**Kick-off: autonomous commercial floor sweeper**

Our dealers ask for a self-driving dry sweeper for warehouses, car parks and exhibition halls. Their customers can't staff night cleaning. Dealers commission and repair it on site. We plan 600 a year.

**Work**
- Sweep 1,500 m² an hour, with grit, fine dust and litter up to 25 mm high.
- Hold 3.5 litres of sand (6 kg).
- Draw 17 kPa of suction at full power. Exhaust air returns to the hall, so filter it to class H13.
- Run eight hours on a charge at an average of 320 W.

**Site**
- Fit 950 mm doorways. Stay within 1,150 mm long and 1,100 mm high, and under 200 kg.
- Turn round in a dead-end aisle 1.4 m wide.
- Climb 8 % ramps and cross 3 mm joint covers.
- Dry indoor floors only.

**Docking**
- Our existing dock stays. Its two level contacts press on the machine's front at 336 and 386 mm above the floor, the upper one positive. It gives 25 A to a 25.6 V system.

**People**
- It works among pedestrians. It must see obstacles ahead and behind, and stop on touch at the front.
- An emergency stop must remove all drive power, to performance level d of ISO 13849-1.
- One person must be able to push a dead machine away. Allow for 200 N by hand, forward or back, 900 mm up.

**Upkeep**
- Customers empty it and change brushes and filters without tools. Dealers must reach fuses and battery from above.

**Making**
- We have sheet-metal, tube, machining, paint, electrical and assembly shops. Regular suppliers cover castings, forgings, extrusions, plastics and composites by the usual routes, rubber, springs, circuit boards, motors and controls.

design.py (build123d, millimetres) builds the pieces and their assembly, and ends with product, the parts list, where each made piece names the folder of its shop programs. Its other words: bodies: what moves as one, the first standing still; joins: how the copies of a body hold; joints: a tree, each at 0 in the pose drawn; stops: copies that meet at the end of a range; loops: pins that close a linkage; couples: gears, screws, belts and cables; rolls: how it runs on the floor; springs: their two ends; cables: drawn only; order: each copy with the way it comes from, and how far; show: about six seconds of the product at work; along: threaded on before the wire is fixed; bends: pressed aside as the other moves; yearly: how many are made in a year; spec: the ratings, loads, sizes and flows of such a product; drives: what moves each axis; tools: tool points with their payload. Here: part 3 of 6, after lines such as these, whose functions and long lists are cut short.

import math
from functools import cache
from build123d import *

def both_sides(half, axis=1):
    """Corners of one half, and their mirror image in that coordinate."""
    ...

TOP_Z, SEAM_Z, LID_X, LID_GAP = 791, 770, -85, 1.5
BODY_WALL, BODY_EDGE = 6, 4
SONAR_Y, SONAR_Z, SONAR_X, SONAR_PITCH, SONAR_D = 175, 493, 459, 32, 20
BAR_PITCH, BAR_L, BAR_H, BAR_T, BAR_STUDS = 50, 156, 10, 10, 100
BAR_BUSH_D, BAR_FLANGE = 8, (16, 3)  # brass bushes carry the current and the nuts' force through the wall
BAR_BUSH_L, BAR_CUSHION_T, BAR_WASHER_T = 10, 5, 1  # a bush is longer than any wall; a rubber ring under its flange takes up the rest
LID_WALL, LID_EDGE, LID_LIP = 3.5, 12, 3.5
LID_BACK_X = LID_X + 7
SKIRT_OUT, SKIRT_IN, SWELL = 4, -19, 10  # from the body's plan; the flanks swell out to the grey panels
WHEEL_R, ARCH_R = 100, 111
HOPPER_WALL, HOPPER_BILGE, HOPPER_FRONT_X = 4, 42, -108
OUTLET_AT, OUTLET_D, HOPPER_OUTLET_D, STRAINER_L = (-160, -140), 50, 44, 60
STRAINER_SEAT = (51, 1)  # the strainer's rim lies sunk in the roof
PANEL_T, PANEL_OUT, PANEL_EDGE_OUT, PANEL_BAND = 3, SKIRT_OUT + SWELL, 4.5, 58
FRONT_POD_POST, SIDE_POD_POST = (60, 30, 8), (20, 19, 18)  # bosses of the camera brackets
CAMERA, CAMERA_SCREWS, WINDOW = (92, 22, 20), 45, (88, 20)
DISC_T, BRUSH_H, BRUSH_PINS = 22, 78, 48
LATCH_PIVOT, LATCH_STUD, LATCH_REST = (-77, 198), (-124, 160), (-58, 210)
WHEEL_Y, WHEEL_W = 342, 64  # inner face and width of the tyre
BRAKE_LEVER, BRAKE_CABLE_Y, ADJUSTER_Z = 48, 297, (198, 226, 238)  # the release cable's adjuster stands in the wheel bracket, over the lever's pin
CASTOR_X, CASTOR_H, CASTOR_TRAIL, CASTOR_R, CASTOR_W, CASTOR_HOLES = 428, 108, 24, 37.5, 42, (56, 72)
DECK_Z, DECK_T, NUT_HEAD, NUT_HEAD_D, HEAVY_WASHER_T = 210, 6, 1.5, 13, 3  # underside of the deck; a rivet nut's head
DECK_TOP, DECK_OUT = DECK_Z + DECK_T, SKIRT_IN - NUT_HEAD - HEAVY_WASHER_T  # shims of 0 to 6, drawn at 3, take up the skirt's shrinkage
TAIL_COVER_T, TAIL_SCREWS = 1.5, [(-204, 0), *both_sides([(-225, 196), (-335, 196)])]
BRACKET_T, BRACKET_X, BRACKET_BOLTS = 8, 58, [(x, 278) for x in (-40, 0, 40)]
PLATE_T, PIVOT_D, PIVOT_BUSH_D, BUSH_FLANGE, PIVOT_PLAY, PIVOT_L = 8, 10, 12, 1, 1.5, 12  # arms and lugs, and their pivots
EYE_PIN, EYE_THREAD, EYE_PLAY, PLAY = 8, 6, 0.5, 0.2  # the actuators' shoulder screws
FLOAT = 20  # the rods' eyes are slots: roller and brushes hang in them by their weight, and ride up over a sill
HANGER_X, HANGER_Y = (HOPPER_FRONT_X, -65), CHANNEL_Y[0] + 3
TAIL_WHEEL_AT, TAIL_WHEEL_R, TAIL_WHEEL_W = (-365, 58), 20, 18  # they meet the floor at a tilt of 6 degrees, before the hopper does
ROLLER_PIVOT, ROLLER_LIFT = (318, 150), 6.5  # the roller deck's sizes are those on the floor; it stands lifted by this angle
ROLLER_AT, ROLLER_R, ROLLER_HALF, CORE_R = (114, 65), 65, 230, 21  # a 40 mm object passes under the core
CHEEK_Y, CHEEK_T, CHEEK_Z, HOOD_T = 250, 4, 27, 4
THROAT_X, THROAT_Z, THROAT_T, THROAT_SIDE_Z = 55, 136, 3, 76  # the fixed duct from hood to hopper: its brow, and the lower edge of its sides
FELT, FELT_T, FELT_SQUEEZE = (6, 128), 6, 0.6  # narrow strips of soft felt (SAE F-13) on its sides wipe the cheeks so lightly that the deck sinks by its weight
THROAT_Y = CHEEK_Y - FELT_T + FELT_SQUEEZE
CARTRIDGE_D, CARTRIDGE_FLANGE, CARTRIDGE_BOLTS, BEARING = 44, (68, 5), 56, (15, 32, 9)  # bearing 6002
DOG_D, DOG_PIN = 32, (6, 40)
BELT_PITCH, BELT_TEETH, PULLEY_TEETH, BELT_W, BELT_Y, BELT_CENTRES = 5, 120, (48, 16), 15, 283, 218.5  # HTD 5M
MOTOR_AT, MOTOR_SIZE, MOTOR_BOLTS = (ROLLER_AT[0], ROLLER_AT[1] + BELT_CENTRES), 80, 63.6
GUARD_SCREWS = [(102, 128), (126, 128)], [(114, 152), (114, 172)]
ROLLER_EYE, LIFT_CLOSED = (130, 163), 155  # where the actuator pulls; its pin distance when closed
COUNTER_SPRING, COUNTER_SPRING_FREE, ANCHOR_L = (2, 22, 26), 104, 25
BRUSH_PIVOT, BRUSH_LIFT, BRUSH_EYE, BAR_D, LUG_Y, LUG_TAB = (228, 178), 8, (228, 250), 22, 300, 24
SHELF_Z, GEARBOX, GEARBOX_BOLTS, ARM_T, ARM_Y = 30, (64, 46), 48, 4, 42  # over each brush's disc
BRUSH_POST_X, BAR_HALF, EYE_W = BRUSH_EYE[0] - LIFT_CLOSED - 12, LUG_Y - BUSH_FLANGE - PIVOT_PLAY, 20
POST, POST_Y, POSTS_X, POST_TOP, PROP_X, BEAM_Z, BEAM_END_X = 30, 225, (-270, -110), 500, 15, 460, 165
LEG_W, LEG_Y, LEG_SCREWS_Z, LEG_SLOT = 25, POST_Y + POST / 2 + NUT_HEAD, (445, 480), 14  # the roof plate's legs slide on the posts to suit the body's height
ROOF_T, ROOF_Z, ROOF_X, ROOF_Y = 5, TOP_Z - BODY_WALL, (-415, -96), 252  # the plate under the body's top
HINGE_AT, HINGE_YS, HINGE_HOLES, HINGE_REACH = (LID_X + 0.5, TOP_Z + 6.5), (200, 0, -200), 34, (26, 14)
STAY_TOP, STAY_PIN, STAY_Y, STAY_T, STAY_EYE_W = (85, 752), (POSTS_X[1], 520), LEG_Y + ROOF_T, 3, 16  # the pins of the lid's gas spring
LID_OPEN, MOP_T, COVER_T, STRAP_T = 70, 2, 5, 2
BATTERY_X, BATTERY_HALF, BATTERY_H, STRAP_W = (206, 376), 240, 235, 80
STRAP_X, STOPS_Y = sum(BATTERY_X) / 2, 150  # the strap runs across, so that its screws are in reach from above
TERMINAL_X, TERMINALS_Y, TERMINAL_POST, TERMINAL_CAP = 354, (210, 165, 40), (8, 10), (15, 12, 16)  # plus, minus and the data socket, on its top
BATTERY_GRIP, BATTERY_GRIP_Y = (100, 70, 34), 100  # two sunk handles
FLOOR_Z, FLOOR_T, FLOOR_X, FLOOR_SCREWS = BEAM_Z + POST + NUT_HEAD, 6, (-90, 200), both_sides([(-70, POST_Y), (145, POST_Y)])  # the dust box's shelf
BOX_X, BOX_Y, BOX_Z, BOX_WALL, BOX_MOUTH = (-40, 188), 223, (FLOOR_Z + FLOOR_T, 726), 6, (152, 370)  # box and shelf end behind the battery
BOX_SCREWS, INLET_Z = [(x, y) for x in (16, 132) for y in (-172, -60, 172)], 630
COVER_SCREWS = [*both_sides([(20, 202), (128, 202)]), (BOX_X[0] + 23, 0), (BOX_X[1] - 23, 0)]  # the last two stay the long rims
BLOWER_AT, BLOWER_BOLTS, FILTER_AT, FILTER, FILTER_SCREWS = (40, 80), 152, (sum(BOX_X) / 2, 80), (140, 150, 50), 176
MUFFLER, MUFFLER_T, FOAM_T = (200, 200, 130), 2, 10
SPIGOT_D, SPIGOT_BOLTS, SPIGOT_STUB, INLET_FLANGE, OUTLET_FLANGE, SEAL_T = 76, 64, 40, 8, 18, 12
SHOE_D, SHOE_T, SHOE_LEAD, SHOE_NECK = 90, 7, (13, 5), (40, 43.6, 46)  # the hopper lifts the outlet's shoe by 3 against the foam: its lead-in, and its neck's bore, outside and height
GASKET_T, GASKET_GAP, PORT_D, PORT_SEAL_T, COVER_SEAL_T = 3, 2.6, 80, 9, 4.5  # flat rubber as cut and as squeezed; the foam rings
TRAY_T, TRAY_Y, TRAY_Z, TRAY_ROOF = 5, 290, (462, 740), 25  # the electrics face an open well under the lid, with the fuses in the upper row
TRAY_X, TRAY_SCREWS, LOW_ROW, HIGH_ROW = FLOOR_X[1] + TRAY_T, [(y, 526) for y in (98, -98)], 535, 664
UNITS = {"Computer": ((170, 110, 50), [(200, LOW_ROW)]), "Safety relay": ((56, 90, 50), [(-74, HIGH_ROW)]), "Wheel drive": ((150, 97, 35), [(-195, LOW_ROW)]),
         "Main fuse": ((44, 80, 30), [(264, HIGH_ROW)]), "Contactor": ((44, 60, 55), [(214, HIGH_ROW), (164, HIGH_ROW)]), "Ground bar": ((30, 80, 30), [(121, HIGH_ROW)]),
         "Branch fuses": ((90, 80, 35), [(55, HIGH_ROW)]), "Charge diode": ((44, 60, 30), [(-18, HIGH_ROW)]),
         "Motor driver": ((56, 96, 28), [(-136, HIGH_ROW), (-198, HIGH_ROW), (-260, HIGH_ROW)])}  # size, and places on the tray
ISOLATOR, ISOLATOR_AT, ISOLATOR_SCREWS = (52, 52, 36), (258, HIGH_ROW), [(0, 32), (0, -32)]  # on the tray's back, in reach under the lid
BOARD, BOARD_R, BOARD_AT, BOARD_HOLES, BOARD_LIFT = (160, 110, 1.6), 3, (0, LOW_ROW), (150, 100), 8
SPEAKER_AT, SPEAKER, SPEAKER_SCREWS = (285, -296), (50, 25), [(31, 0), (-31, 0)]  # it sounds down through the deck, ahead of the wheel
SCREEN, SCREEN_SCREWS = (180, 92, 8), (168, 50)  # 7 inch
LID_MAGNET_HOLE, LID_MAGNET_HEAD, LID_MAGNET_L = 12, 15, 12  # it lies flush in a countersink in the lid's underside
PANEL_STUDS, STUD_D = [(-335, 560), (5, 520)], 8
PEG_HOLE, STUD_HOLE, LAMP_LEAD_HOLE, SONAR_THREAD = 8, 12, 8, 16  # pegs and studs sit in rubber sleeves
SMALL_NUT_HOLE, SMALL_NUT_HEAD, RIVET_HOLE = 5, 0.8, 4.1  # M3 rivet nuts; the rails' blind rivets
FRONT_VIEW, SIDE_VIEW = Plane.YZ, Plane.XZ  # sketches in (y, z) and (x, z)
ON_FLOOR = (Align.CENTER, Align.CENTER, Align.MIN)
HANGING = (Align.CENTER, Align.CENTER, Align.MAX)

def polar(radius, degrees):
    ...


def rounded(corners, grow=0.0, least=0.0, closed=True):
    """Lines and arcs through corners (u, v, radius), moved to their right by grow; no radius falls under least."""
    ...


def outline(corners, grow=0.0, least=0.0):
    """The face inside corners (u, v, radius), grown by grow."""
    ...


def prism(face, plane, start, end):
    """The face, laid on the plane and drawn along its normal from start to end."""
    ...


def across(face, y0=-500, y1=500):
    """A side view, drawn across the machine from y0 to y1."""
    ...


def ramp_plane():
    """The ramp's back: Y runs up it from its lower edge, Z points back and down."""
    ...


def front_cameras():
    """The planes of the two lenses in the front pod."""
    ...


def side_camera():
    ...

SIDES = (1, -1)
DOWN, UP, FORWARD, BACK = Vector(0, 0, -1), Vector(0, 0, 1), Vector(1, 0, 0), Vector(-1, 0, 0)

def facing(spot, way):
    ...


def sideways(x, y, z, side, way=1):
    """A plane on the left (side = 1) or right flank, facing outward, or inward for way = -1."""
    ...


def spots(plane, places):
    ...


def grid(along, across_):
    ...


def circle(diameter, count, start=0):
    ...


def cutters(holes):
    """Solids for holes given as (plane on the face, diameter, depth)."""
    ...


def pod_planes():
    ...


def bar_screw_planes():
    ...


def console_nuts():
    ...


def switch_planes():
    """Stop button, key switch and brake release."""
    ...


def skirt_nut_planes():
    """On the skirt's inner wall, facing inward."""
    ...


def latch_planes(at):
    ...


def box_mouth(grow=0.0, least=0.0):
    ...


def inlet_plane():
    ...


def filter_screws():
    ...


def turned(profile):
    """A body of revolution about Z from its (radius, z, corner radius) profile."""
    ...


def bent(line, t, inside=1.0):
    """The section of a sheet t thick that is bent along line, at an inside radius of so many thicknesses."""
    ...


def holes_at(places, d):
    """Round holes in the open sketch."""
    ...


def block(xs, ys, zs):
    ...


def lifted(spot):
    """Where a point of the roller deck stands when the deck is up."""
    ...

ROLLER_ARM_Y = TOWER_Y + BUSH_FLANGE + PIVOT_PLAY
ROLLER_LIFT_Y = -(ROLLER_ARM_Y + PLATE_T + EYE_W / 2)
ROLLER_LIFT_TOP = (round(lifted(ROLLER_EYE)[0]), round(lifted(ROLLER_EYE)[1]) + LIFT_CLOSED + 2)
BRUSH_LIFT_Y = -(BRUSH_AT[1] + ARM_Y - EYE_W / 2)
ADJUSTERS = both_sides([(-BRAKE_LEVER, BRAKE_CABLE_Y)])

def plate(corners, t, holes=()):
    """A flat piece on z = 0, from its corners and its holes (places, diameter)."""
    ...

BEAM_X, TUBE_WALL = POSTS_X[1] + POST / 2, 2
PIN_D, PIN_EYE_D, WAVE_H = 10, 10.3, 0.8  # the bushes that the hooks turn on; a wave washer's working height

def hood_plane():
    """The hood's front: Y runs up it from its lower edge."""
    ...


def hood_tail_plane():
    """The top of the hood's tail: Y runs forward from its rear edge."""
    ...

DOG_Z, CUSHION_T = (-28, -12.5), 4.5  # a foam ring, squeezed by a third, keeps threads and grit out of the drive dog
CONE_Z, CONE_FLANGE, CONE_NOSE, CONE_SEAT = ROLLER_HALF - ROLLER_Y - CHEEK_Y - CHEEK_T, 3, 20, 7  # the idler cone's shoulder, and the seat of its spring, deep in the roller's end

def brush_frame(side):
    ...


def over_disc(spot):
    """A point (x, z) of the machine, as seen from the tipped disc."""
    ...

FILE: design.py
def make_brush_arm(side):
    """The shelf carries the gearmotor; the right arm rises to the actuator as a lever."""
    (px, pz), (ex, ez), half, z = over_disc(BRUSH_PIVOT), over_disc(BRUSH_EYE), GEARBOX[0] / 2 + 4, SHELF_Z + ARM_T / 2
    lever = [(px + 20, pz + 21, 10), (ex + 10, ez + 11, 9), (ex - 10, ez + 11, 9)] if side < 0 else [(px + 5, pz + 21, 18), (px - 21, pz + 21, 18)]
    with BuildPart() as arm:
        add(prism(bent([(-side * half, z), (side * (ARM_Y + ARM_T / 2), z), (side * (ARM_Y + ARM_T / 2), 200)], ARM_T), FRONT_VIEW, -200, half))
        with BuildSketch(SIDE_VIEW):
            add(outline([(-half, 0, 0), (half, 0, 0), (half, 64, 10), *lever, (px - 21, pz - 19, 18), (-half, 48, 5)]))
            holes_at([(px, pz)], BAR_D + 0.3)
            holes_at([over_disc(ROLLER_PIVOT)], 12)  # lets the driver reach the roller deck's pivot screw
            if side < 0:
                holes_at([(ex, ez)], EYE_THREAD)
        extrude(amount=60, both=True, mode=Mode.INTERSECT)
        with BuildSketch(Plane.XY.offset(SHELF_Z)):
            Circle(15.2)
            with GridLocations(GEARBOX_BOLTS, GEARBOX_BOLTS, 2, 2):
                Circle(2.75)
        extrude(amount=ARM_T, mode=Mode.SUBTRACT)
    return arm.part


BAR_TAP = (16, 23)  # depth of the thread, and of the drill's point


def tapped_hole(d, core, depths):
    """A blind tapped hole that goes down from z = 0."""
    thread, point = depths
    return turned([(0, 0), (d / 2, 0), (d / 2, -thread), (core / 2, -thread), (core / 2, 0.3 * core - point), (0, -point)])


def make_lift_bar():
    with BuildPart() as bar:
        Cylinder(BAR_D / 2, 2 * BAR_HALF)
        add([Location(facing(UP * side * BAR_HALF, UP * side)) * tapped_hole(8, 6.8, BAR_TAP) for side in SIDES], mode=Mode.SUBTRACT)
    return bar.part


HUB_PROFILE = [(4, -3.5), (9.5, -3.5), (10, -3), (10, 0), (32, 0), (32, 6), (15, 6), (15, 26), (6.5, 26), (6, 25.5), (6, 12), (4, 12)]
HUB_SET_SCREW_Z = 19


def make_brush_hub():
    with BuildPart() as hub:
        add(turned(HUB_PROFILE))
        with PolarLocations(BRUSH_PINS / 2, 3):
            Cylinder(3, 12, mode=Mode.SUBTRACT)
        add(cutters([(facing((15, 0, HUB_SET_SCREW_Z), FORWARD), 5, 12)]), mode=Mode.SUBTRACT)
    return hub.part


# ---------------------------------------------------------------- air path and electronics
OUTLET_TAP = (12, 16)


def spigot_profile(inlet):
    """The inlet's stubs take the hose and the bag's collar; the outlet's bore guides the shoe. z = 0 lies on the wall."""
    r, rim, end = OUTLET_D / 2 - 0.1, SPIGOT_D / 2, SPIGOT_STUB
    stub = [(r, end - 1), (r - 1, end), (22, end)]
    if inlet:
        return [(22, -30), (r - 1, -30), (r, -29), (r, 0), (rim, 0), (rim, INLET_FLANGE), (r, INLET_FLANGE), *stub]
    return [(22, -OUTLET_FLANGE), (rim, -OUTLET_FLANGE), (rim, 0), (r, 0), *stub]


def make_spigot(inlet):
    """For a hose of 50 mm bore."""
    with BuildPart() as spigot:
        add(turned(spigot_profile(inlet)))
        with PolarLocations(SPIGOT_BOLTS / 2, 3):
            add(Solid.make_cylinder(2, INLET_FLANGE) if inlet else tapped_hole(4, 3.3, OUTLET_TAP), mode=Mode.SUBTRACT)
    return spigot.part


def ring(inside, outside, t):
    with BuildPart() as piece:
        Cylinder(outside / 2, t, align=ON_FLOOR)
        Cylinder(inside / 2, t, align=ON_FLOOR, mode=Mode.SUBTRACT)
    return piece.part


def make_outlet_seal():
    """The spring and seal between spigot and shoe; it is only squeezed, and nothing slides on it."""
    return ring(OUTLET_D - 4, SPIGOT_D, SEAL_T)


def shoe_profile():
    """Its land lies on z = 0, outside the strainer's rim."""
    (bore, neck, height), (run, rise), rim = SHOE_NECK, SHOE_LEAD, SHOE_D / 2
    return [(bore / 2, 3), (STRAINER_SEAT[0] / 2 + 1, 0), (rim - run, 0), (rim, rise), (rim, SHOE_T), (neck / 2, SHOE_T), (neck / 2, height - 0.5), (neck / 2 - 0.5, height), (bore / 2, height)]


def make_outlet_shoe():
    """It rides up its lead-in onto the hopper's roof, and slides there."""
    return turned(shoe_profile())


def make_blower_seal():
    """A ring round the port, with an arm to each screw."""
    with BuildPart() as seal:
        with BuildSketch():
            Circle(PORT_D / 2 + 8)
            with PolarLocations(BLOWER_BOLTS / 4, 3):
                SlotCenterToCenter(BLOWER_BOLTS / 2, 16)
            Circle(OUTLET_D / 2, mode=Mode.SUBTRACT)
            holes_at(circle(BLOWER_BOLTS, 3), 5.5)
        extrude(amount=GASKET_T)
    return seal.part


def make_port_seal():
    """Lies in the shelf's port, between the blower's gasket and the dust box."""
    return ring(OUTLET_D, PORT_D, PORT_SEAL_T)


def make_inlet_gasket():
    with BuildPart() as gasket:
        add(ring(OUTLET_D, SPIGOT_D + 2, GASKET_T))
        with PolarLocations(SPIGOT_BOLTS / 2, 3):
            Cylinder(2.25, 2 * GASKET_T, mode=Mode.SUBTRACT)
    return gasket.part


def around(centre, places):
    return [(centre[0] + u, centre[1] + v) for u, v in places]


MUFFLER_SCREWS = grid(MUFFLER[0] + 22, 120)


def make_shelf():
    """Its front edge is bent up to carry the tray."""
    half, x, z = POST_Y + POST / 2, FLOOR_X[1] - FLOOR_T / 2, TRAY_SCREWS[0][1] - FLOOR_Z
    with BuildPart() as shelf:
        add(across(bent([(FLOOR_X[0], FLOOR_T / 2), (x, FLOOR_T / 2), (x, z + 15)], FLOOR_T), -half, half))
        fillet(shelf.edges().filter_by(Axis.Z).group_by(Axis.X)[0], 8)
        with BuildSketch():
            for places, d in ((FLOOR_SCREWS, 7), (BOX_SCREWS + filter_screws(), 6), (around(BLOWER_AT, circle(BLOWER_BOLTS, 3)), 5), (around(BLOWER_AT, MUFFLER_SCREWS), 4), ([BLOWER_AT], PORT_D)):
                with Locations(*places):
                    Circle(d / 2)
        extrude(amount=FLOOR_T, mode=Mode.SUBTRACT)
        add(cutters([(facing((FLOOR_X[1], y, z), FORWARD), 8, FLOOR_T + 1) for y, _ in TRAY_SCREWS]), mode=Mode.SUBTRACT)
    return shelf.part


def make_muffler():
    """An open box that hangs under the shelf; its rim is at z = 0."""
    (length, width, depth), t = MUFFLER, MUFFLER_T
    x, y, low = (length - t) / 2, (width - t) / 2, t / 2 - depth
    with BuildPart() as box:
        add(across(bent(both_sides([(x + 20, -t / 2), (x, -t / 2), (x, low)], 0), t), 2 * t + 0.5 - width / 2, width / 2 - 2 * t - 0.5))
        add(prism(bent(both_sides([(y, 0), (y, low)], 0), t), FRONT_VIEW, 2 * t + 0.5 - length / 2, length / 2 - 2 * t - 0.5))
        with BuildSketch(Plane.XY.offset(-depth)), GridLocations(20, 0, 6, 1):
            SlotOverall(110, 8, rotation=90)
        extrude(amount=t, mode=Mode.SUBTRACT)
        add(cutters([(p, 4.5, 2) for p in spots(Plane.XY, MUFFLER_SCREWS)]), mode=Mode.SUBTRACT)
    return box.part


def make_muffler_foam():
    return plate(both_sides([(85, 0, 3), (85, MUFFLER[2] - 15, 3)], 0), FOAM_T)


def make_cover_seal():
    with BuildPart() as seal:
        with BuildSketch():
            add(outline(both_sides([(BOX_X[0] + 10, BOX_Y - 10, 15), (BOX_X[1] - 10, BOX_Y - 10, 15)])))
            add(box_mouth(2), mode=Mode.SUBTRACT)
            holes_at(COVER_SCREWS, 13.5)
        extrude(amount=COVER_SEAL_T)
    return seal.part


def make_box_cover():
    return plate(both_sides([(BOX_X[0] + 6, BOX_Y - 6, 19), (BOX_X[1] - 6, BOX_Y - 6, 19)]), COVER_T, [(COVER_SCREWS, 7)])


def unit_screws(name):
    """Two screws in the ears of each unit, on the tray."""
    (_, height, _), places = UNITS[name]
    return [(y, z + k * (height / 2 + 6)) for y, z in places for k in SIDES]


def make_tray():
    """Its top is bent forward as a grip and a drip edge; the fuse covers stand out in front of it."""
    taps, mid = [spot for name in UNITS for spot in unit_screws(name)] + around(ISOLATOR_AT, ISOLATOR_SCREWS), TRAY_T / 2
    with BuildPart() as tray:
        add(prism(bent([(TRAY_Z[0], mid), (TRAY_Z[1] - mid, mid), (TRAY_Z[1] - mid, TRAY_T + TRAY_ROOF)], TRAY_T, 1.5), FRONT_VIEW, -TRAY_Y, TRAY_Y))
        fillet(tray.edges().filter_by(Axis.Z).group_by(Axis.Y)[0], 6)
        fillet(tray.edges().filter_by(Axis.Y).group_by(Axis.Z)[-1], 8)
        with BuildSketch():
            for places, d in ((TRAY_SCREWS, 9), (taps, 4), (around(BOARD_AT, grid(*BOARD_HOLES)), 3)):
                with Locations(*places):
                    Circle(d / 2)
        extrude(amount=TRAY_T, mode=Mode.SUBTRACT)
    return tray.part


def make_power_board():
    length, width, t = BOARD
    return plate([(u, v, BOARD_R) for u, v in both_sides([(-length / 2, width / 2), (length / 2, width / 2)])], t, [(grid(*BOARD_HOLES), 3.2)])


CAMERA_BRACKET_T = 1.5


def behind(camera):
    """The plane on the back of the bracket behind a camera, facing away from it."""
    return Plane(camera.offset(-CAMERA[2] - CAMERA_BRACKET_T).origin, x_dir=(1, 0, 0), z_dir=-camera.z_dir)


def camera_screws(camera):
    return spots(behind(camera), [(CAMERA_SCREWS / 2, 0), (-CAMERA_SCREWS / 2, 0)])


def bracket_screws(front):
    u, v, w = FRONT_POD_POST if front else SIDE_POD_POST
    return [facing((k * u, v, w - CAMERA_BRACKET_T), DOWN) for k in SIDES]


def make_camera_bracket(front):
    t, (u, v, w) = CAMERA_BRACKET_T, FRONT_POD_POST if front else SIDE_POD_POST
    tilted = front_cameras()[1] if front else side_camera()
    back, z = tilted.offset(-CAMERA[2] - t / 2), w - t / 2
    knee = back.origin + back.y_dir * ((z - back.origin.Z) / back.y_dir.Z)
    tip = back.origin + back.y_dir * (8 if front else -8)
    with BuildPart() as bracket:
        add(prism(bent([(v + 7, z), (knee.Y, z), (tip.Y, tip.Z)], t), Plane.YZ, *((-u - 6, u + 6) if front else (-30, 30))))
        if front:  # a neck lets the driver reach the lower camera's screws
            for side in SIDES:
                add(block(sorted((side * 12, side * 80)), (-40, v - 7), (0, w + 0.01)), mode=Mode.SUBTRACT)
                add(Location(back) * block(sorted((side * 12, side * 80)), (-40, -6), (-8, 8)), mode=Mode.SUBTRACT)
                add(Location(back) * block(sorted((side * 30, side * 80)), (-8, 20), (-2, 2)), mode=Mode.SUBTRACT)
        screws = [p for camera in (front_cameras() if front else [tilted]) for p in camera_screws(camera)]
        add([Solid.make_cylinder(1.7 if p in screws else 2, t + 0.4, p.offset(-t - 0.2)) for p in screws + bracket_screws(front)], mode=Mode.SUBTRACT)
    return bracket.part


BAR_FOOT, BAR_LEDGE, BAR_THREAD, BAR_STUD_L = 4, 1.5, (6.5, 8.8), 25


def make_charging_bar():
    """A contact rib on a wider foot."""
    with BuildPart() as bar:
        Box(BAR_L, BAR_H, BAR_FOOT, align=ON_FLOOR)
        with BuildSketch():
            RectangleRounded(BAR_L - 2 * BAR_LEDGE, BAR_H - 2 * BAR_LEDGE, BAR_LEDGE)
        extrude(amount=BAR_T)
        for side in SIDES:
            add(Location(facing((side * BAR_STUDS / 2, 0, 0), DOWN)) * tapped_hole(4, 3.3, BAR_THREAD), mode=Mode.SUBTRACT)
    return bar.part


BAR_BUSH_PROFILE = [(2.25, -BAR_BUSH_L), (BAR_BUSH_D / 2, -BAR_BUSH_L), (BAR_BUSH_D / 2, 0), (BAR_FLANGE[0] / 2, 0), (BAR_FLANGE[0] / 2, BAR_FLANGE[1]), (2.25, BAR_FLANGE[1])]


def make_bar_bush():
    """It seats on the bar whatever the wall's thickness, so lug, bush and bar are clamped metal to metal and no plastic lies in the joint."""
    return turned(BAR_BUSH_PROFILE)


def make_bar_cushion():
    """Squeezed by a fifth; it holds the bar to any wall from 5.2 to 6.8 thick, and seals the hole."""
    return ring(BAR_BUSH_D, BAR_FLANGE[0], BAR_CUSHION_T)


STUD_PROFILE = [(0, -9), (STUD_D / 2 - 0.8, -9), (STUD_D / 2, -7.5), (STUD_D / 2, 0.1), (10, 0.1), (10, PANEL_OUT - PANEL_T), (0, PANEL_OUT - PANEL_T)]


def make_panel_stud():
    return turned(STUD_PROFILE)


# ---------------------------------------------------------------- bought units under the covers
def make_roller_core():
    """Slotted at both ends for the cross pin, so that it can be turned end for end."""
    with BuildPart() as core:
        add(turned(both_sides([(DOG_D / 2 + 0.1, ROLLER_HALF - 1), (DOG_D / 2 + 1, ROLLER_HALF), (CORE_R, ROLLER_HALF)])))
        with Locations((0, 0, ROLLER_HALF), (0, 0, -ROLLER_HALF)):
            Box(2 * CORE_R + 2, DOG_PIN[0] + 0.4, 24, mode=Mode.SUBTRACT)
    return core.part


def make_roller_bristles():
    """Eight rows of tufts, in a V that gathers the dirt to the middle."""
    with BuildPart() as bristles:
        add(turned(both_sides([(CORE_R, ROLLER_HALF - 3), (CORE_R + 1, ROLLER_HALF - 3)])))
        rows = []
        for k in range(8):
            sections = [Wire.make_polygon([(CORE_R + 0.5, -2, z), (ROLLER_R - 0.5, -4, z), (ROLLER_R - 0.5, 4, z), (CORE_R + 0.5, 2, z)]).rotate(Axis.Z, 45 * k + turn)
                        for z, turn in ((4 - ROLLER_HALF, 14), (0, 0), (ROLLER_HALF - 4, 14))]
            rows.append(Solid.make_loft(sections, True))
        add(rows)
    return bristles.part


MOTOR_SHAFT, MOTOR_L, GEAR_SHAFT_D, FLAT = (12, 52), 110, 12, 1


def make_roller_motor():
    with BuildPart() as motor:
        with BuildSketch():
            RectangleRounded(MOTOR_SIZE, MOTOR_SIZE, 6)
        extrude(amount=-12)
        with BuildSketch(Plane.XY.offset(-12)):
            RegularPolygon(MOTOR_SIZE / 2 - 1, 8, major_radius=False, rotation=22.5)
        extrude(amount=12 - MOTOR_L)
        Cylinder(19, 2, align=ON_FLOOR)
        Cylinder(MOTOR_SHAFT[0] / 2 + 0.03, 2 * MOTOR_L - 20, mode=Mode.SUBTRACT)
        with GridLocations(MOTOR_BOLTS, MOTOR_BOLTS, 2, 2):
            Cylinder(2.5, 12, align=HANGING, mode=Mode.SUBTRACT)
    return motor.part


def flatted_shaft(d, start, end, flat):
    with BuildPart() as shaft:
        add(turned([(0, start), (d / 2 - 0.5, start), (d / 2, start + 0.5), (d / 2, end - 0.5), (d / 2 - 0.5, end), (0, end)]))
        add(block((d / 2 - FLAT, d), (-d, d), flat), mode=Mode.SUBTRACT)
    return shaft.part


def make_roller_motor_shaft():
    d, length = MOTOR_SHAFT
    return flatted_shaft(d, 10.2 - MOTOR_L, length, (length - 14, length))


PITCH_R = [teeth * BELT_PITCH / (2 * math.pi) for teeth in PULLEY_TEETH]
BELT_SLANT = math.asin((PITCH_R[0] - PITCH_R[1]) / BELT_CENTRES)
BELT_RUN, BELT_LAND, BELT_BACK, PULLEY_SCREW_Z = BELT_CENTRES * math.cos(BELT_SLANT), 0.57, 1.17, 14
PULLEY_BORES, PULLEY_HUBS = (BEARING[0], MOTOR_SHAFT[0]), (36, 26)


def make_pulley(small):
    """HTD 5M; its teeth are centred on z = 0, its set screw points along X. The large one has no flanges, so the belt slides on."""
    r, first = PITCH_R[small] - BELT_LAND, math.degrees(math.pi / 2 - BELT_SLANT + small * BELT_RUN / PITCH_R[1])
    with BuildPart() as pulley:
        with BuildSketch():
            Circle(r)
            with PolarLocations(r - 0.6, PULLEY_TEETH[small], first):
                Circle(1.6, mode=Mode.SUBTRACT)
        extrude(amount=8.5, both=True)
        with Locations((0, 0, 9.25), (0, 0, -9.25)):
            Cylinder(r + 2.4 if small else PULLEY_HUBS[small] / 2, 1.5)
        with Locations((0, 0, PULLEY_SCREW_Z)):
            Cylinder(PULLEY_HUBS[small] / 2, 8)
            Cylinder(2.5, 30, rotation=(0, 90, 0), align=ON_FLOOR, mode=Mode.SUBTRACT)
        Cylinder(PULLEY_BORES[small] / 2 + 0.015, 40, mode=Mode.SUBTRACT)
    return pulley.part


def on_belt(s, out):
    """The point that lies s along the belt and out from its pitch line."""
    turn, big, small = math.pi / 2 - BELT_SLANT, *PITCH_R
    spot = lambda x, r, angle: Vector(x + (r + out) * math.cos(angle), (r + out) * math.sin(angle))
    s, wrap = s % (BELT_TEETH * BELT_PITCH), 2 * turn * small
    if s < BELT_RUN:
        return spot(0, big, turn) + Vector(math.sin(turn), -math.cos(turn)) * s
    if s < BELT_RUN + wrap:
        return spot(BELT_CENTRES, small, turn - (s - BELT_RUN) / small)
    if s < 2 * BELT_RUN + wrap:
        return spot(BELT_CENTRES, small, -turn) - Vector(math.sin(turn), math.cos(turn)) * (s - BELT_RUN - wrap)
    return spot(0, big, -turn - (s - 2 * BELT_RUN - wrap) / big)


def make_belt():
    tooth = [(-1.4, 0), (-0.8, 1.8), (0.8, 1.8), (1.4, 0)]
    inside = Wire.make_polygon([on_belt(k * BELT_PITCH + u, -BELT_LAND - v) for k in range(BELT_TEETH) for u, v in tooth])
    a, b = on_belt(0, BELT_BACK), on_belt(BELT_RUN, BELT_BACK)
    c, d = Vector(b.X, -b.Y), Vector(a.X, -a.Y)
    back = Wire([Edge.make_line(a, b), Edge.make_tangent_arc(b, b - a, c), Edge.make_line(c, d), Edge.make_tangent_arc(d, d - c, a)])
    return prism(Face(back, [inside]), Plane.XY, -BELT_W / 2, BELT_W / 2)


def make_brush_motor():
    """Right-angle gearmotor; its output face lies on z = 0, its motor along -Y."""
    side, height = GEARBOX
    with BuildPart() as motor:
        with BuildSketch():
            RectangleRounded(side, side, 5)
        extrude(amount=height)
        Cylinder(15, 3, align=HANGING)
        with Locations((0, -side / 2, 30)):
            Cylinder(28.5, 90, rotation=(90, 0, 0), align=ON_FLOOR)
        Cylinder(GEAR_SHAFT_D / 2 + 0.03, 2 * height - 12, mode=Mode.SUBTRACT)
        with GridLocations(GEARBOX_BOLTS, GEARBOX_BOLTS, 2, 2):
            Cylinder(2.5, 11, align=ON_FLOOR, mode=Mode.SUBTRACT)
    return motor.part


def make_brush_motor_shaft():
    end = HUB_PROFILE[-1][1] - SHELF_Z - ARM_T
    return flatted_shaft(GEAR_SHAFT_D - 0.03, end, GEARBOX[1] - 6.2, (end, end + 14))


ROD_D, PIN_HOLE, CAN_OFFSET = EYE_W - 2 * EYE_PLAY, EYE_PIN + 0.1, 38


def make_actuator():
    """Its rear pin lies along Y at the origin, its rod points along Z."""
    with BuildPart() as case:
        with BuildSketch(Plane.XY.offset(14)), Locations((-CAN_OFFSET / 2, 0)):
            SlotCenterToCenter(CAN_OFFSET, 44)
        extrude(amount=30)
        add(across(outline(both_sides([(10, 15, 0), (10, -10, 9)], 0)), -ROD_D / 2, ROD_D / 2))
        add(turned([(ROD_D / 2 + 0.05, 44), (16.5, 44), (16.5, LIFT_CLOSED - 25, 2), (ROD_D / 2 + 0.05, LIFT_CLOSED - 25)]))
        with Locations((-CAN_OFFSET, 0, 44)):
            Cylinder(17, 58, align=ON_FLOOR)
        Cylinder(PIN_HOLE / 2, 30, rotation=(90, 0, 0), mode=Mode.SUBTRACT)
    return case.part


def make_actuator_rod():
    """Its pin lies at the origin, at the outer end of the slot."""
    with BuildPart() as rod:
        add(turned([(0, 44 - LIFT_CLOSED), (ROD_D / 2, 44 - LIFT_CLOSED), (ROD_D / 2, 8), (ROD_D / 2 - 2, 10), (0, 10)]))
        with BuildSketch(SIDE_VIEW), Locations((0, -FLOAT / 2)):
            SlotCenterToCenter(FLOAT, PIN_HOLE, rotation=90)
        extrude(amount=ROD_D, both=True, mode=Mode.SUBTRACT)
    return rod.part


def battery_terminal(k):
    return Plane((TERMINAL_X, TERMINALS_Y[k], BATTERY_H))


def make_battery():
    """Eight prismatic cells and their management board in a steel case; terminals, data socket and handles are on its top, the minus under an insulating cap."""
    with BuildPart() as battery:
        add(block(BATTERY_X, (-BATTERY_HALF, BATTERY_HALF), (0, BATTERY_H)))
        fillet(battery.edges().filter_by(Axis.Z), 4)
        with Locations(*both_sides([(STRAP_X, BATTERY_GRIP_Y, BATTERY_H)])):
            Box(*BATTERY_GRIP, align=HANGING, mode=Mode.SUBTRACT)
            Box(BATTERY_GRIP[0], 18, 8, align=HANGING)
        with Locations(battery_terminal(0)):
            Cylinder(TERMINAL_POST[0] / 2, TERMINAL_POST[1], align=ON_FLOOR)
        with Locations(battery_terminal(1)):
            Cone(*TERMINAL_CAP, align=ON_FLOOR)
        with Locations(battery_terminal(2)):
            Cylinder(8, TERMINAL_CAP[2], align=ON_FLOOR)
    return battery.part


def make_terminal_fuse():
    """It screws onto the battery's plus post, so that no length of the lead is without a fuse."""
    with BuildPart() as fuse:
        Cone(*TERMINAL_CAP, align=ON_FLOOR)
        Cylinder(TERMINAL_POST[0] / 2, TERMINAL_POST[1] + 1, align=ON_FLOOR, mode=Mode.SUBTRACT)
    return fuse.part


def make_blower():
    """Its inlet face lies on z = 0: fan case with outlet slots, and the motor with its driver under it."""
    with BuildPart() as blower:
        add(turned([(OUTLET_D / 2 - 2, 0), (BLOWER_BOLTS / 2 + 8, 0), (BLOWER_BOLTS / 2 + 8, -5), (68, -5), (68, -52, 6), (42, -52), (42, -118, 5), (0, -118), (0, -100), (4.03, -100), (4.03, -44), (64, -44), (64, -6), (OUTLET_D / 2 - 2, -6)]))
        with Locations((0, 0, -30)), PolarLocations(66, 12, 15):
            Box(10, 20, 16, mode=Mode.SUBTRACT)
        with PolarLocations(BLOWER_BOLTS / 2, 3):
            Cylinder(2.75, 12, mode=Mode.SUBTRACT)
    return blower.part


def make_impeller():
    with BuildPart() as impeller:
        add(turned([(0, -99.8), (4, -99.8), (4, -43.8), (9, -43.8), (9, -32), (58, -32), (58, -30), (8, -30), (5, -16), (0, -16)]))
        with Locations((0, 0, -30)), PolarLocations(39, 9):
            Box(42, 1.5, 20, rotation=(0, 0, 50), align=ON_FLOOR)
    return impeller.part


def make_filter():
    """Pleated H13 pack in a frame with two ears; open below."""
    length, width, height = FILTER
    folds = [(4 - length / 2 + k * (length - 8) / 30, 12 if k % 2 else height - 3) for k in range(31)]
    with BuildPart() as cassette:
        with BuildSketch():
            RectangleRounded(length, width, 4)
            Rectangle(length - 8, width - 8, mode=Mode.SUBTRACT)
        extrude(amount=height)
        with BuildSketch():
            SlotCenterToCenter(FILTER_SCREWS, 24, rotation=90)
            Rectangle(30, width - 8, mode=Mode.SUBTRACT)
            holes_at([(0, k * FILTER_SCREWS / 2) for k in SIDES], 6.6)
        extrude(amount=5)
        add(across(outline([*folds, *((u, v - 3) for u, v in reversed(folds))]), 4 - width / 2, width / 2 - 4))
    return cassette.part


def make_dust_bag():
    """Its collar grips the inlet's stub."""
    xs, ys, zs = (BOX_X[0] + 22, BOX_X[1] - 22), (-200, -28), (BOX_Z[0] + 18, BOX_Z[1] - 28)
    walls = [block(*[(a + t, b - t) for a, b in (xs, ys, zs)]) for t in (0, 1.5)]
    with BuildPart() as bag:
        add(walls[0].fillet(22, walls[0].edges()))
        add(Solid.make_cylinder(36, 12, inlet_plane().offset(-23.5)))
        add([walls[1].fillet(20.5, walls[1].edges()), Solid.make_cylinder(OUTLET_D / 2 - 0.7, 30, inlet_plane().offset(-30))], mode=Mode.SUBTRACT)
    return bag.part


def make_strainer():
    """A slotted basket that keeps litter out of the hose; it snaps into the hopper's roof; its seat there lies on z = 0."""
    r, wall = HOPPER_OUTLET_D / 2 - 0.1, HOPPER_WALL - STRAINER_SEAT[1]
    barb = [(r, -wall - 4), (r + 0.5, -wall - 0.2), (r, -wall - 0.2)]
    with BuildPart() as strainer:
        add(turned([(0, -STRAINER_L), (r - 1, -STRAINER_L), *barb, (r, 0), (r + 3, 0), (r + 3, 0.6), (r - 1.5, 0.6), (r - 2.5, 1.5 - STRAINER_L), (0, 1.5 - STRAINER_L)]))
        with Locations((0, 0, -STRAINER_L / 2 - 3)), PolarLocations(r, 12):
            Box(10, 6, STRAINER_L - 14, mode=Mode.SUBTRACT)
    return strainer.part


HOSE_OD, HOSE_BEND_R, HOSE_ENDS = 56, 75, (DECK_TOP + 6, BOX_X[0] - GASKET_GAP - INLET_FLANGE - 5)


def make_hose():
    x, y = OUTLET_AT
    line = Pos(0, y, 0) * (SIDE_VIEW * rounded([(x, HOSE_ENDS[0]), (x, INLET_Z, HOSE_BEND_R), (HOSE_ENDS[1], INLET_Z)], closed=False))
    with BuildPart() as hose:
        with BuildSketch(Plane((x, y, HOSE_ENDS[0]))):
            Circle(HOSE_OD / 2)
            Circle(OUTLET_D / 2 - 0.1, mode=Mode.SUBTRACT)
        sweep(path=line)
    return hose.part


def make_hose_clamp():
    with BuildPart() as clamp:
        add(ring(HOSE_OD, HOSE_OD + 1.4, 9))
        with Locations((0, HOSE_OD / 2 + 4.9, 4.5)):
            Cylinder(4.6, 20, rotation=(0, 90, 0))
    return clamp.part


EAR_T = 2


def make_unit(name):
    """A boxed unit with two ears, and two rows of keyed sockets on its face."""
    (width, height, depth), _ = UNITS[name]
    with BuildPart() as unit:
        with BuildSketch():
            RectangleRounded(width, height, 3)
        extrude(amount=depth)
        with BuildSketch():
            RectangleRounded(min(width - 8, 40), height + 24, 3)
            holes_at([(0, k * (height / 2 + 6)) for k in SIDES], 4.5)
        extrude(amount=EAR_T)
        with Locations((0, 0, depth)), GridLocations(26, height - 24, max(1, int(width // 28)), 2):
            Box(20, 12, 5, align=HANGING, mode=Mode.SUBTRACT)
    return unit.part


def make_isolator():
    """A rotary battery switch; its leads come in from below."""
    width, height, depth = ISOLATOR
    with BuildPart() as switch:
        with BuildSketch():
            RectangleRounded(width, height, 6)
        extrude(amount=depth)
        with BuildSketch():
            RectangleRounded(24, height + 24, 3)
            holes_at(ISOLATOR_SCREWS, 4.5)
        extrude(amount=EAR_T)
        with BuildSketch(Plane.XY.offset(depth)):
            SlotOverall(44, 12, rotation=90)
        extrude(amount=18)
    return switch.part


def make_speaker():
    side, height = SPEAKER
    with BuildPart() as speaker:
        with BuildSketch():
            RectangleRounded(side, side, 4)
        extrude(amount=height)
        with BuildSketch():
            RectangleRounded(side + 24, 14, 3)
            holes_at(SPEAKER_SCREWS, 4.5)
        extrude(amount=EAR_T)
        Cone(side / 2 - 4, 6, 7, align=ON_FLOOR, mode=Mode.SUBTRACT)
    return speaker.part


def make_screen():
    length, height, t = SCREEN
    with BuildPart() as screen:
        with BuildSketch():
            RectangleRounded(length, height, 6)
            holes_at(grid(*SCREEN_SCREWS), 3.4)
        extrude(amount=t)
        with BuildSketch(Plane.XY.offset(t)):
            Rectangle(154, 86)
        extrude(amount=-0.6, mode=Mode.SUBTRACT)
    return screen.part


def make_sonar():
    r = SONAR_THREAD / 2
    return turned([(0, -20), (r - 0.6, -20), (r, -19.4), (r, 0), (SONAR_D / 2, 0), (SONAR_D / 2, 1.5, 1), (0, 1.5)])


def ribbed(hole, flange):
    """Outside of a rubber plug that is pushed into the body's wall from inside; z = 0 lies on the wall's inner face."""
    r = hole / 2
    ribs = [corner for z in (-4.6, -2.4) for corner in ((r - 0.1, z), (r + 0.3, z + 1.5), (r - 0.1, z + 1.7))]
    return [(r - 0.5, 0.7 - BODY_WALL), *ribs, (r - 0.1, 0), (flange / 2, 0)]


def make_sleeve(peg, hole):
    """Its bore is 0.6 under the peg."""
    bore = peg / 2 - 0.3
    return turned([(bore, 1.4 - BODY_WALL), (bore + 0.5, 0.7 - BODY_WALL), *ribbed(hole, hole + 2.4), (hole / 2 + 1.2, 1.5), (bore, 1.5)])


def make_flanged_barrel():
    """The lid's sensor, and the hopper's coded magnet."""
    return turned([(0, -24), (5.4, -24), (6, -23.4), (6, 0), (8, 0), (8, 0.8), (0, 0.8)])

def make_lid_magnet():
    """Its countersunk head lies on z = 0; its barb snaps in behind the lid's lower wall."""
    r, rim, catch = LID_MAGNET_HOLE / 2 - 0.05, LID_MAGNET_HEAD / 2, -LID_WALL - 0.2
    return turned([(0, -LID_MAGNET_L), (r - 0.5, -LID_MAGNET_L), (r + 0.35, catch - 0.5), (r + 0.35, catch), (r, catch), (r, r - rim), (rim, 0), (0, 0)])


SENSOR_L = 60


def make_hopper_sensor():
    return turned([(0, 0), (5.2, 0), (6, 0.8), (6, SENSOR_L), (0, SENSOR_L)])


def panel_switch(head):
    """A 22 mm switch with its head's profile; z = 0 lies on the panel."""
    return turned([(0, -47), (10.5, -47), (10.5, -18), (11, -18), (11, 0.05), *head])


def make_stop_body():
    return panel_switch([(14.75, 0.05), (14.75, 11, 1.5), (9.05, 11), (9.05, 2), (0, 2)])


def make_stop_head():
    return turned([(0, 7), (9, 7), (9, 20), (19, 20), (20, 24), (20, 36, 5), (0, 39)])


def make_key_switch():
    with BuildPart() as switch:
        add(panel_switch([(15, 0.05), (15, 9, 2), (10, 9), (9.5, 7), (0, 7)]))
        with Locations((0, 0, 7)):
            Box(2, 9, 6, mode=Mode.SUBTRACT)
    return switch.part


def make_brake_release():
    """While its lever is squeezed to the bar above, it holds both wheel brakes off by their cables; its first 2 mm open two contacts in the stop circuit.
    Bar and lever leave room for the fingers behind them, and end ahead of the rear bumper's face."""
    with BuildPart() as grip:
        add(panel_switch([(15, 0.05), (15, 40, 2), (0, 40)]))
        add(block((-8, 8), (-39, 0), (24, 37.5)))
        for y, r in ((6, 8), (-32, 6)):
            add(Location(facing((0, y, 31), FORWARD)) * turned([(0, 0), (r, 0), (r, 110, 3), (0, 110)]))
    return grip.part


def make_cable_adjuster():
    """A hollow M6 screw whose cup stops the sheath of a Bowden cable; z = 0 lies under its head."""
    tip, neck, top = ADJUSTER_Z
    with BuildPart() as adjuster:
        with BuildSketch():
            RegularPolygon(4.5, 6, major_radius=False)
        extrude(amount=top - neck)
        add(make_rod(6, neck - tip))
        with Locations((0, 0, top - neck)):
            CounterBoreHole(1.25, 2.75, 8)
    return adjuster.part


def make_switch_nut():
    return ring(22, 29, 6)


LEAF_T, LEAF_W, KNUCKLE_R = 4, 60, 6


def make_hinge_leaf(moving):
    """The pin lies along Y at the origin; the fixed leaf lies flat behind it, the moving one hangs in front."""
    low, face = TOP_Z - HINGE_AT[1], LID_BACK_X - NUT_HEAD - HINGE_AT[0]
    screws = [k * HINGE_HOLES / 2 for k in SIDES]
    with BuildPart() as leaf:
        if moving:
            add(block((face - LEAF_T, face), (-LEAF_W / 2, LEAF_W / 2), (-HINGE_REACH[1] - 10, -KNUCKLE_R - 1)))
            add(block((face - LEAF_T, face), (PLAY - 12, 12 - PLAY), (-KNUCKLE_R - 1, 0)))
            Cylinder(KNUCKLE_R, 24 - 2 * PLAY, rotation=(90, 0, 0))
            Cylinder(3.04, LEAF_W, rotation=(90, 0, 0), mode=Mode.SUBTRACT)
            for y in screws:
                add(Location(facing((face - LEAF_T, y, -HINGE_REACH[1]), BACK)) * turned([(0, 0), (6.75, 0), (3.3, -3.45), (3.3, -5), (0, -5)]), mode=Mode.SUBTRACT)
        else:
            add(block((-HINGE_REACH[0] - 10, -2), (-LEAF_W / 2, LEAF_W / 2), (low, low + LEAF_T)))
            Cylinder(KNUCKLE_R, LEAF_W, rotation=(90, 0, 0))
            Box(2 * KNUCKLE_R + 2, 24, 20, mode=Mode.SUBTRACT)
            Cylinder(3, LEAF_W, rotation=(90, 0, 0))
            add(cutters([(facing((-HINGE_REACH[0], y, low + LEAF_T), UP), 5.5, 5) for y in screws]), mode=Mode.SUBTRACT)
    return leaf.part


# ---------------------------------------------------------------- standard parts; a screw's shank points to -Z
BUTTON_HEADS = {3: (5.7, 1.65, 2), 4: (7.6, 2.2, 2.5), 5: (9.5, 2.75, 3), 6: (10.5, 3.3, 4), 8: (14, 4.4, 5)}  # across, high, key
CAP_HEADS = {4: (7, 4, 3), 5: (8.5, 5, 4), 8: (13, 8, 6)}
NUTS = {"ISO4032 M4": (4, 7, 3.2), "ISO7040 M6": (6, 10, 5.2), "ISO4035 M8": (8, 13, 4), "ISO4035 M12x1": (12, 18, 6), "ISO4035 M16x1": (16, 24, 8),
        "ISO4035 M24x1.5": (24, 36, 12), "ISO4035 M6": (6, 10, 3)}  # thread, flats, height


def screw_size(standard):
    return [float(n) for n in standard.split()[1].lstrip("M").split("x")]


def socketed(profile, key, top, depth):
    with BuildPart() as screw:
        add(turned(profile))
        with BuildSketch(Plane.XY.offset(top + 1)):
            RegularPolygon(key / 2, 6, major_radius=False)
        extrude(amount=-depth - 1, mode=Mode.SUBTRACT)
    return screw.part


@cache
def make_screw(standard):
    kind, (d, length) = standard.split()[0], screw_size(standard)
    tip = [(0, -length), (0.39 * d, -length), (d / 2, 0.11 * d - length)]
    if kind == "ISO4026":
        return socketed([*tip, (d / 2, 0), (0, 0)], d / 2, 0, d / 2)
    if kind == "ISO10642":
        return socketed([*tip, (d / 2, -0.62 * d), (1.12 * d, 0), (0, 0)], 2 * d / 3, 0, 0.55 * d)
    if kind == "ISO4762":
        head, high, key = CAP_HEADS[d]
        return socketed([*tip, (d / 2, 0), (head / 2, 0), (head / 2, high, d / 10), (0, high)], key, high, 0.55 * d)
    if kind == "TAPPING":
        return socketed([(0, -length), (0.1 * d, -length), (d / 2, 0.8 * d - length), (d / 2, 0), (3.3, 0), (3.3, 2.9, 1.3), (0, 2.9)], 2.6, 2.9, 1.6)
    head, high, key = BUTTON_HEADS[d]
    return socketed([*tip, (d / 2, 0), (head / 2, 0), (head / 2, 0.15 * high), (0.4 * head, 0.72 * high, 0.7 * high), (0.21 * head, high), (0, high)], key, high, 0.6 * high)


def make_nut(standard):
    d, flats, high = NUTS[standard]
    with BuildPart() as nut:
        with BuildSketch():
            RegularPolygon(flats / 2, 6, major_radius=False)
            Circle(d / 2, mode=Mode.SUBTRACT)
        extrude(amount=high)
        if standard.startswith("ISO7040"):  # the collar round the nylon ring
            add(ring(d, 0.9 * flats, 0.3 * d).moved(Pos(0, 0, high)))
    return nut.part


def make_shoulder_screw(d, length, thread, tail):
    """ISO 7379; its shoulder's end lies on z = 0."""
    head, high = 1.5 * d + 1, 0.625 * d + 0.75
    return socketed([(0, -tail), (thread / 2 - 0.5, -tail), (thread / 2, 0.5 - tail), (thread / 2, 0), (d / 2 - 0.02, 0), (d / 2 - 0.02, length), (head / 2, length), (head / 2, length + high, 0.6), (0, length + high)], d / 2, length + high, 0.4 * d)


def make_thumb_screw(d, length):
    """DIN 464."""
    head, high = {6: (24, 15), 8: (30, 18)}[d]
    return turned([(0, -length), (d / 2 - 0.6, -length), (d / 2, 0.6 - length), (d / 2, 0), (d, 0), (d, high * 2 / 3), (head / 2, high * 2 / 3, 0.6), (head / 2, high, 0.6), (0, high)])


RIVET_NUTS = {  # thread, hole, head and its height, length under the head and of the thread
    "shell": (6, 9, NUT_HEAD_D, NUT_HEAD, 16.5, 7.5), "tube": (6, 9, NUT_HEAD_D, NUT_HEAD, 14, 6.5), "small": (3, SMALL_NUT_HOLE, 7, SMALL_NUT_HEAD, 11, 4.5)}


def make_rivet_nut(kind="shell"):
    """Its head's underside lies on z = 0; the collar that setting folds behind the wall is left out."""
    d, hole, head, high, length, tapped = RIVET_NUTS[kind]
    return turned([(0.6 * d, high), (head / 2, high), (head / 2, 0), (hole / 2, 0), (hole / 2, 0.5 - length), (hole / 2 - 0.5, -length), (d / 2, -length), (d / 2, tapped - length), (0.6 * d, tapped - length)])


def make_blind_rivet(grip):
    """As set; its head lies on z = 0."""
    return turned([(0, -grip - 4), (2.2, -grip - 4), (2.9, -grip - 1.6), (2.9, -grip), (2, -grip), (2, 0), (4.2, 0), (4.2, 0.6), (1.2, 1.7), (1.2, 0.5), (0, 0.5)])


def make_wave_washer():
    """Three waves, at its working height."""
    wave = (WAVE_H - 0.2) / 2
    rims = [Edge.make_spline([(*polar(r, angle), wave + polar(wave, 3 * angle)[0]) for angle in range(0, 360, 10)], periodic=True) for r in (5.1, 8)]
    with BuildPart() as washer:
        extrude(Face.make_surface_from_curves(*rims), amount=0.2, dir=(0, 0, 1))
    return washer.part


TERMINAL_END = (21.8, 0, 2.8)


def make_ring_terminal():
    """The wire leaves along X."""
    with BuildPart() as terminal:
        with BuildSketch():
            Circle(4.75)
            Rectangle(9, 4.8, align=(Align.MIN, Align.CENTER))
            Circle(2.15, mode=Mode.SUBTRACT)
        extrude(amount=1)
        with BuildSketch(FRONT_VIEW.offset(TERMINAL_END[0])), Locations((0, TERMINAL_END[2])):
            Circle(3.35)
        extrude(amount=-13.5)
    return terminal.part


def make_rod(d, length):
    return turned([(0, 0), (d / 2 - 0.4, 0), (d / 2, -0.4), (d / 2, 0.4 - length), (d / 2 - 0.4, -length), (0, -length)])


def make_spring_pin(d, length):
    """ISO 8752, closed to its hole; free, it is 0.5 larger."""
    with BuildPart() as pin:
        add(turned([(0.3 * d, 0), (d / 2 - 0.4, 0), (d / 2, 1.2), (d / 2, length - 1.2), (d / 2 - 0.4, length), (0.3 * d, length)]))
        add(block((-0.25, 0.25), (0, d), (0, length)), mode=Mode.SUBTRACT)
    return pin.part


def make_pivot_bush():
    """Its flange stands on z = 0."""
    return turned([(PIVOT_D / 2 + 0.03, -6), (PIVOT_BUSH_D / 2, -6), (PIVOT_BUSH_D / 2, 0), (9, 0), (9, BUSH_FLANGE), (PIVOT_D / 2 + 0.03, BUSH_FLANGE)])


def make_bearing_ring(outer):
    bore, outside, width = BEARING
    return ring(20.5, outside, width) if outer else ring(bore, 20.4, width)


def make_circlip(in_bore):
    """DIN 472 or DIN 471, sprung into its groove."""
    with BuildPart() as clip:
        add(ring(27.3, 33.7, 1.2) if in_bore else ring(14.3, 18.7, 1))
        add(block((-1.7, 1.7), (-20, 0), (0, 2)), mode=Mode.SUBTRACT)
    return clip.part


def make_grommet(hole, t):
    r, bore = hole / 2, hole / 2 - 2.5
    return turned([(bore, 2), (r + 2, 2, 1), (r + 2, 0), (r, 0), (r, -t), (r + 0.8, -t), (r - 1, -t - 2.5), (bore, -t - 2.5)])


def make_standoff(d, flats, length):
    with BuildPart() as standoff:
        with BuildSketch():
            RegularPolygon(flats / 2, 6, major_radius=False)
        extrude(amount=length)
        Cylinder(d / 2, 6, align=HANGING)
        with Locations((0, 0, length)):
            Cylinder(d / 2, 2 * d, align=HANGING, mode=Mode.SUBTRACT)
    return standoff.part


# ---------------------------------------------------------------- where the pieces lie
HOME = Location()
LIFTED = Pos(ROLLER_PIVOT[0], 0, ROLLER_PIVOT[1]) * Rot(0, ROLLER_LIFT, 0) * Pos(-ROLLER_PIVOT[0], 0, -ROLLER_PIVOT[1])
WHEELS = [Location((0, side * WHEEL_Y, WHEEL_R), (-90 * side, 0, 0)) for side in SIDES]
CASTOR = Pos(CASTOR_X, 0, CASTOR_H)
BRUSHES = [brush_frame(side) for side in SIDES]
PODS = [Location(plane) for plane in pod_planes()]
POD_CAMERAS = [(PODS[0], camera) for camera in front_cameras()] + [(pod, side_camera()) for pod in PODS[1:]]
TRAY = Location(FRONT_VIEW.offset(TRAY_X))
BLOWER = Pos(*BLOWER_AT, FLOOR_Z - GASKET_GAP)
SWITCHES = switch_planes()
OVER = Rot(180, 0, 0)
WASHER_T = 1.6
COVER_Z = BOX_Z[1] + NUT_HEAD + WASHER_T


def at(planes, out=0.0):
    """The planes as places, moved out along their normals."""
    return [Location(plane.offset(out)) for plane in planes]


def within(planes, wall=BODY_WALL):
    """Places on the far side of a wall, facing away from it."""
    return [place * OVER for place in at(planes, -wall)]


def on(frames, places):
    return [frame * place for frame in frames for place in places]


def level(places, z, turn=HOME):
    return [Pos(x, y, z) * turn for x, y in places]


def upright(y, x=0.0, z=0.0):
    """A side view whose sheet grows from y toward the right."""
    return Location(Plane((x, y, z), x_dir=(1, 0, 0), z_dir=(0, -1, 0)))


def pair(y, t, x=0.0, z=0.0):
    """Two plates, t thick, whose inner faces lie y from the middle."""
    return [upright(y + t, x, z), upright(-y, x, z)]


def flanks(places, y, way=1):
    """Places (x, z) on the left and on the right, facing outward."""
    return [Location(sideways(x, y, z, side, way)) for side in SIDES for x, z in places]


def shaft_frame(spot, y, side=1):
    """On the lifted roller deck: Z points outward, X up."""
    return LIFTED * Location(Plane((spot[0], side * y, spot[1]), x_dir=UP, z_dir=(0, side, 0)))


def heading(a, b):
    """Turns a side view so that its X points from a to b."""
    return Rot(0, 0, math.degrees(math.atan2(b[1] - a[1], b[0] - a[0])))


def strut(rear, front, y, way):
    """An actuator's case and rod, between two pins (x, z)."""
    a, b = Vector(rear[0], y, rear[1]), Vector(front[0], y, front[1])
    return [Location(Plane(spot, x_dir=(b - a).cross(Vector(0, way, 0)), z_dir=b - a)) for spot in (a, b)]


ROLLER_ENDS = [shaft_frame(ROLLER_AT, CHEEK_Y + CHEEK_T, side) for side in SIDES]
CARTRIDGES = [frame * Rot(0, 0, -90) for frame in ROLLER_ENDS]
PULLEYS = [shaft_frame(spot, BELT_Y) for spot in (ROLLER_AT, MOTOR_AT)]
MOTOR = shaft_frame(MOTOR_AT, CHEEK_Y)
FLAPS = [LIFTED * Location(hood_plane()), Location(ramp_plane()), LIFTED * Location(hood_tail_plane())]
ROLLER_PINS, BRUSH_LIFT_PINS = (ROLLER_LIFT_TOP, lifted(ROLLER_EYE)), ((BRUSH_POST_X, BRUSH_EYE[1]), BRUSH_EYE)
STRUTS = [strut(*ROLLER_PINS, ROLLER_LIFT_Y, 1), strut(*BRUSH_LIFT_PINS, BRUSH_LIFT_Y, -1)]
HOOK_REACH = (EYE_PIN + COUNTER_SPRING[0]) / 2
COUNTER_SPRING_L = math.dist(*ROLLER_PINS) + 2 * HOOK_REACH
IDLER_SPRING_L = DOG_Z[1] - CONE_Z + CONE_SEAT
LATCH_PLANES = latch_planes(LATCH_PIVOT) + latch_planes(LATCH_STUD) + latch_planes(LATCH_REST)
STAY_PLANES = [sideways(x, STAY_Y, z, 1) for x, z in (STAY_PIN, STAY_TOP)]
GAS_SPRING = [strut(*pins, STAY_Y + STAY_EYE_W / 2, 1)[0] for pins in ((STAY_TOP, STAY_PIN), (STAY_PIN, STAY_TOP))]
LEG_PLANES = [sideways(x, LEG_Y, z, side) for side in SIDES for x in POSTS_X for z in LEG_SCREWS_Z]
TAIL_WHEELS = flanks([TAIL_WHEEL_AT], HANGER_Y + PLATE_T)
ISOLATOR_FRAME = TRAY * Pos(*ISOLATOR_AT, -TRAY_T) * Rot(0, 180, 0)
FRAME_NUTS = [*LEG_PLANES, *(facing((x, y, FLOOR_Z), UP) for x, y in FLOOR_SCREWS)]
BAR_BUSH_TOPS = within(bar_screw_planes(), BAR_BUSH_L + BAR_FLANGE[1])
TERMINALS = [place * Rot(0, 0, 180) for place in BAR_BUSH_TOPS[1::2]]
BAR_WASHERS = [place * Pos(0, 0, k % 2) for k, place in enumerate(BAR_BUSH_TOPS)]
GUARD_SPOTS = sum(GUARD_SCREWS, [])
CONSOLE_NUTS = [facing((x, y, TOP_Z), DOWN) for x, y in console_nuts()]
COVER_NUTS = [facing((x, y, BOX_Z[1]), UP) for x, y in COVER_SCREWS]
HINGES = [Pos(HINGE_AT[0], y, HINGE_AT[1]) for y in HINGE_YS]
GEARBOXES = [frame * Pos(0, 0, SHELF_Z + ARM_T) * Rot(0, 0, 90 - 90 * side) for frame, side in zip(BRUSHES, SIDES)]
BOARD_POSTS = around(BOARD_AT, grid(*BOARD_HOLES))

PLACES = {
    # Frame
    "Deck": [HOME],
    "Castor tower": [HOME],
    "Slot liner": [HOME],
    "Skirt tab": at(skirt_nut_planes()[-2:], SKIRT_IN - DECK_OUT),
    "Pivot lug": pair(LUG_Y, PLATE_T, *BRUSH_PIVOT),
    "Roller lift post": pair(ROLLER_ARM_Y, PLATE_T),
    "Brush lift post": [upright(BRUSH_LIFT_Y - EYE_W / 2)],
    "Hopper hanger": pair(HANGER_Y, PLATE_T),
    "Throat roof": [HOME],
    "Throat side": pair(THROAT_Y - THROAT_T, THROAT_T),
    "Cheek felt": pair(THROAT_Y, FELT_T, THROAT_X + 1, THROAT_SIDE_Z + 2 + FELT[1] / 2),
    "Post": [Pos(x, y, DECK_TOP) * Rot(0, 0, math.copysign(90, y)) for x, y in both_sides([(x, POST_Y) for x in POSTS_X])],
    "Prop tube": level(both_sides([(PROP_X, POST_Y)]), DECK_TOP),
    "Beam": [Location(Plane((BEAM_X, side * POST_Y, BEAM_Z + POST / 2), x_dir=UP, z_dir=FORWARD)) for side in SIDES],
    "Roof plate": [Pos(0, 0, ROOF_Z - ROOF_T)],
    "Roof leg": [place for x in POSTS_X for place in pair(LEG_Y, ROOF_T, x)],
    "Leg washer": at(LEG_PLANES, ROOF_T),
    "Leg screw": at(LEG_PLANES, ROOF_T + WASHER_T),
    "Battery stop": [Location(Plane((x, side * STOPS_Y, DECK_TOP), x_dir=(0, 1, 0), z_dir=FORWARD)) for x in (BATTERY_X[0] - 1 - DECK_T, BATTERY_X[1] + 1) for side in SIDES],
    "Frame nut": at(FRAME_NUTS, -NUT_HEAD),
    "Tail cover": [Pos(0, 0, DECK_TOP)],
    "Tail screw": level(TAIL_SCREWS, DECK_TOP + TAIL_COVER_T),
    # Wheels
    "Wheel bracket": [HOME, Rot(0, 0, 180)],
    "Bracket bolt": level(both_sides(BRACKET_BOLTS), DECK_TOP),
    "Hub stator": WHEELS,
    "Hub rotor": WHEELS,
    "Tyre": WHEELS,
    "Axle nut": on(WHEELS, [Pos(0, 0, -12 - BRACKET_T - k * NUTS["ISO4035 M24x1.5"][2]) * OVER for k in range(2)]),
    "Cable adjuster": level(ADJUSTERS, ADJUSTER_Z[1]),
    "Adjuster nut": level(ADJUSTERS, DECK_TOP),
    "Castor plate": [CASTOR],
    "Castor fork": [CASTOR],
    "Castor wheel": [Location((CASTOR_X - CASTOR_TRAIL, 0, CASTOR_R), (90, 0, 0))],
    "Castor bolt": on([CASTOR], level(grid(*CASTOR_HOLES), -4, OVER)),
    "Tail wheel stud": TAIL_WHEELS,
    "Tail wheel": TAIL_WHEELS,
    # Side brushes
    "Lift bar": [upright(0, *BRUSH_PIVOT)],
    "Left brush arm": BRUSHES[:1],
    "Right brush arm": BRUSHES[1:],
    "Brush motor": GEARBOXES,
    "Brush motor shaft": on(BRUSHES, [Pos(0, 0, SHELF_Z + ARM_T)]),
    "Gearbox screw": on(BRUSHES, level(grid(GEARBOX_BOLTS, GEARBOX_BOLTS), SHELF_Z, OVER)),
    "Brush hub": BRUSHES,
    "Drive pin": on(BRUSHES, level(circle(BRUSH_PINS, 3), 6, OVER)),
    "Hub set screw": on(BRUSHES, [Location(facing((GEAR_SHAFT_D / 2 - FLAT + 10, 0, HUB_SET_SCREW_Z), FORWARD))]),
    "Brush disc": BRUSHES,
    "Bristles": BRUSHES,
    "Brush thumb screw": on(BRUSHES, [Pos(0, 0, -10) * OVER]),
    # Roller deck
    "Roller hood": [LIFTED],
    "Motor cheek": [LIFTED * upright(CHEEK_Y + CHEEK_T)],
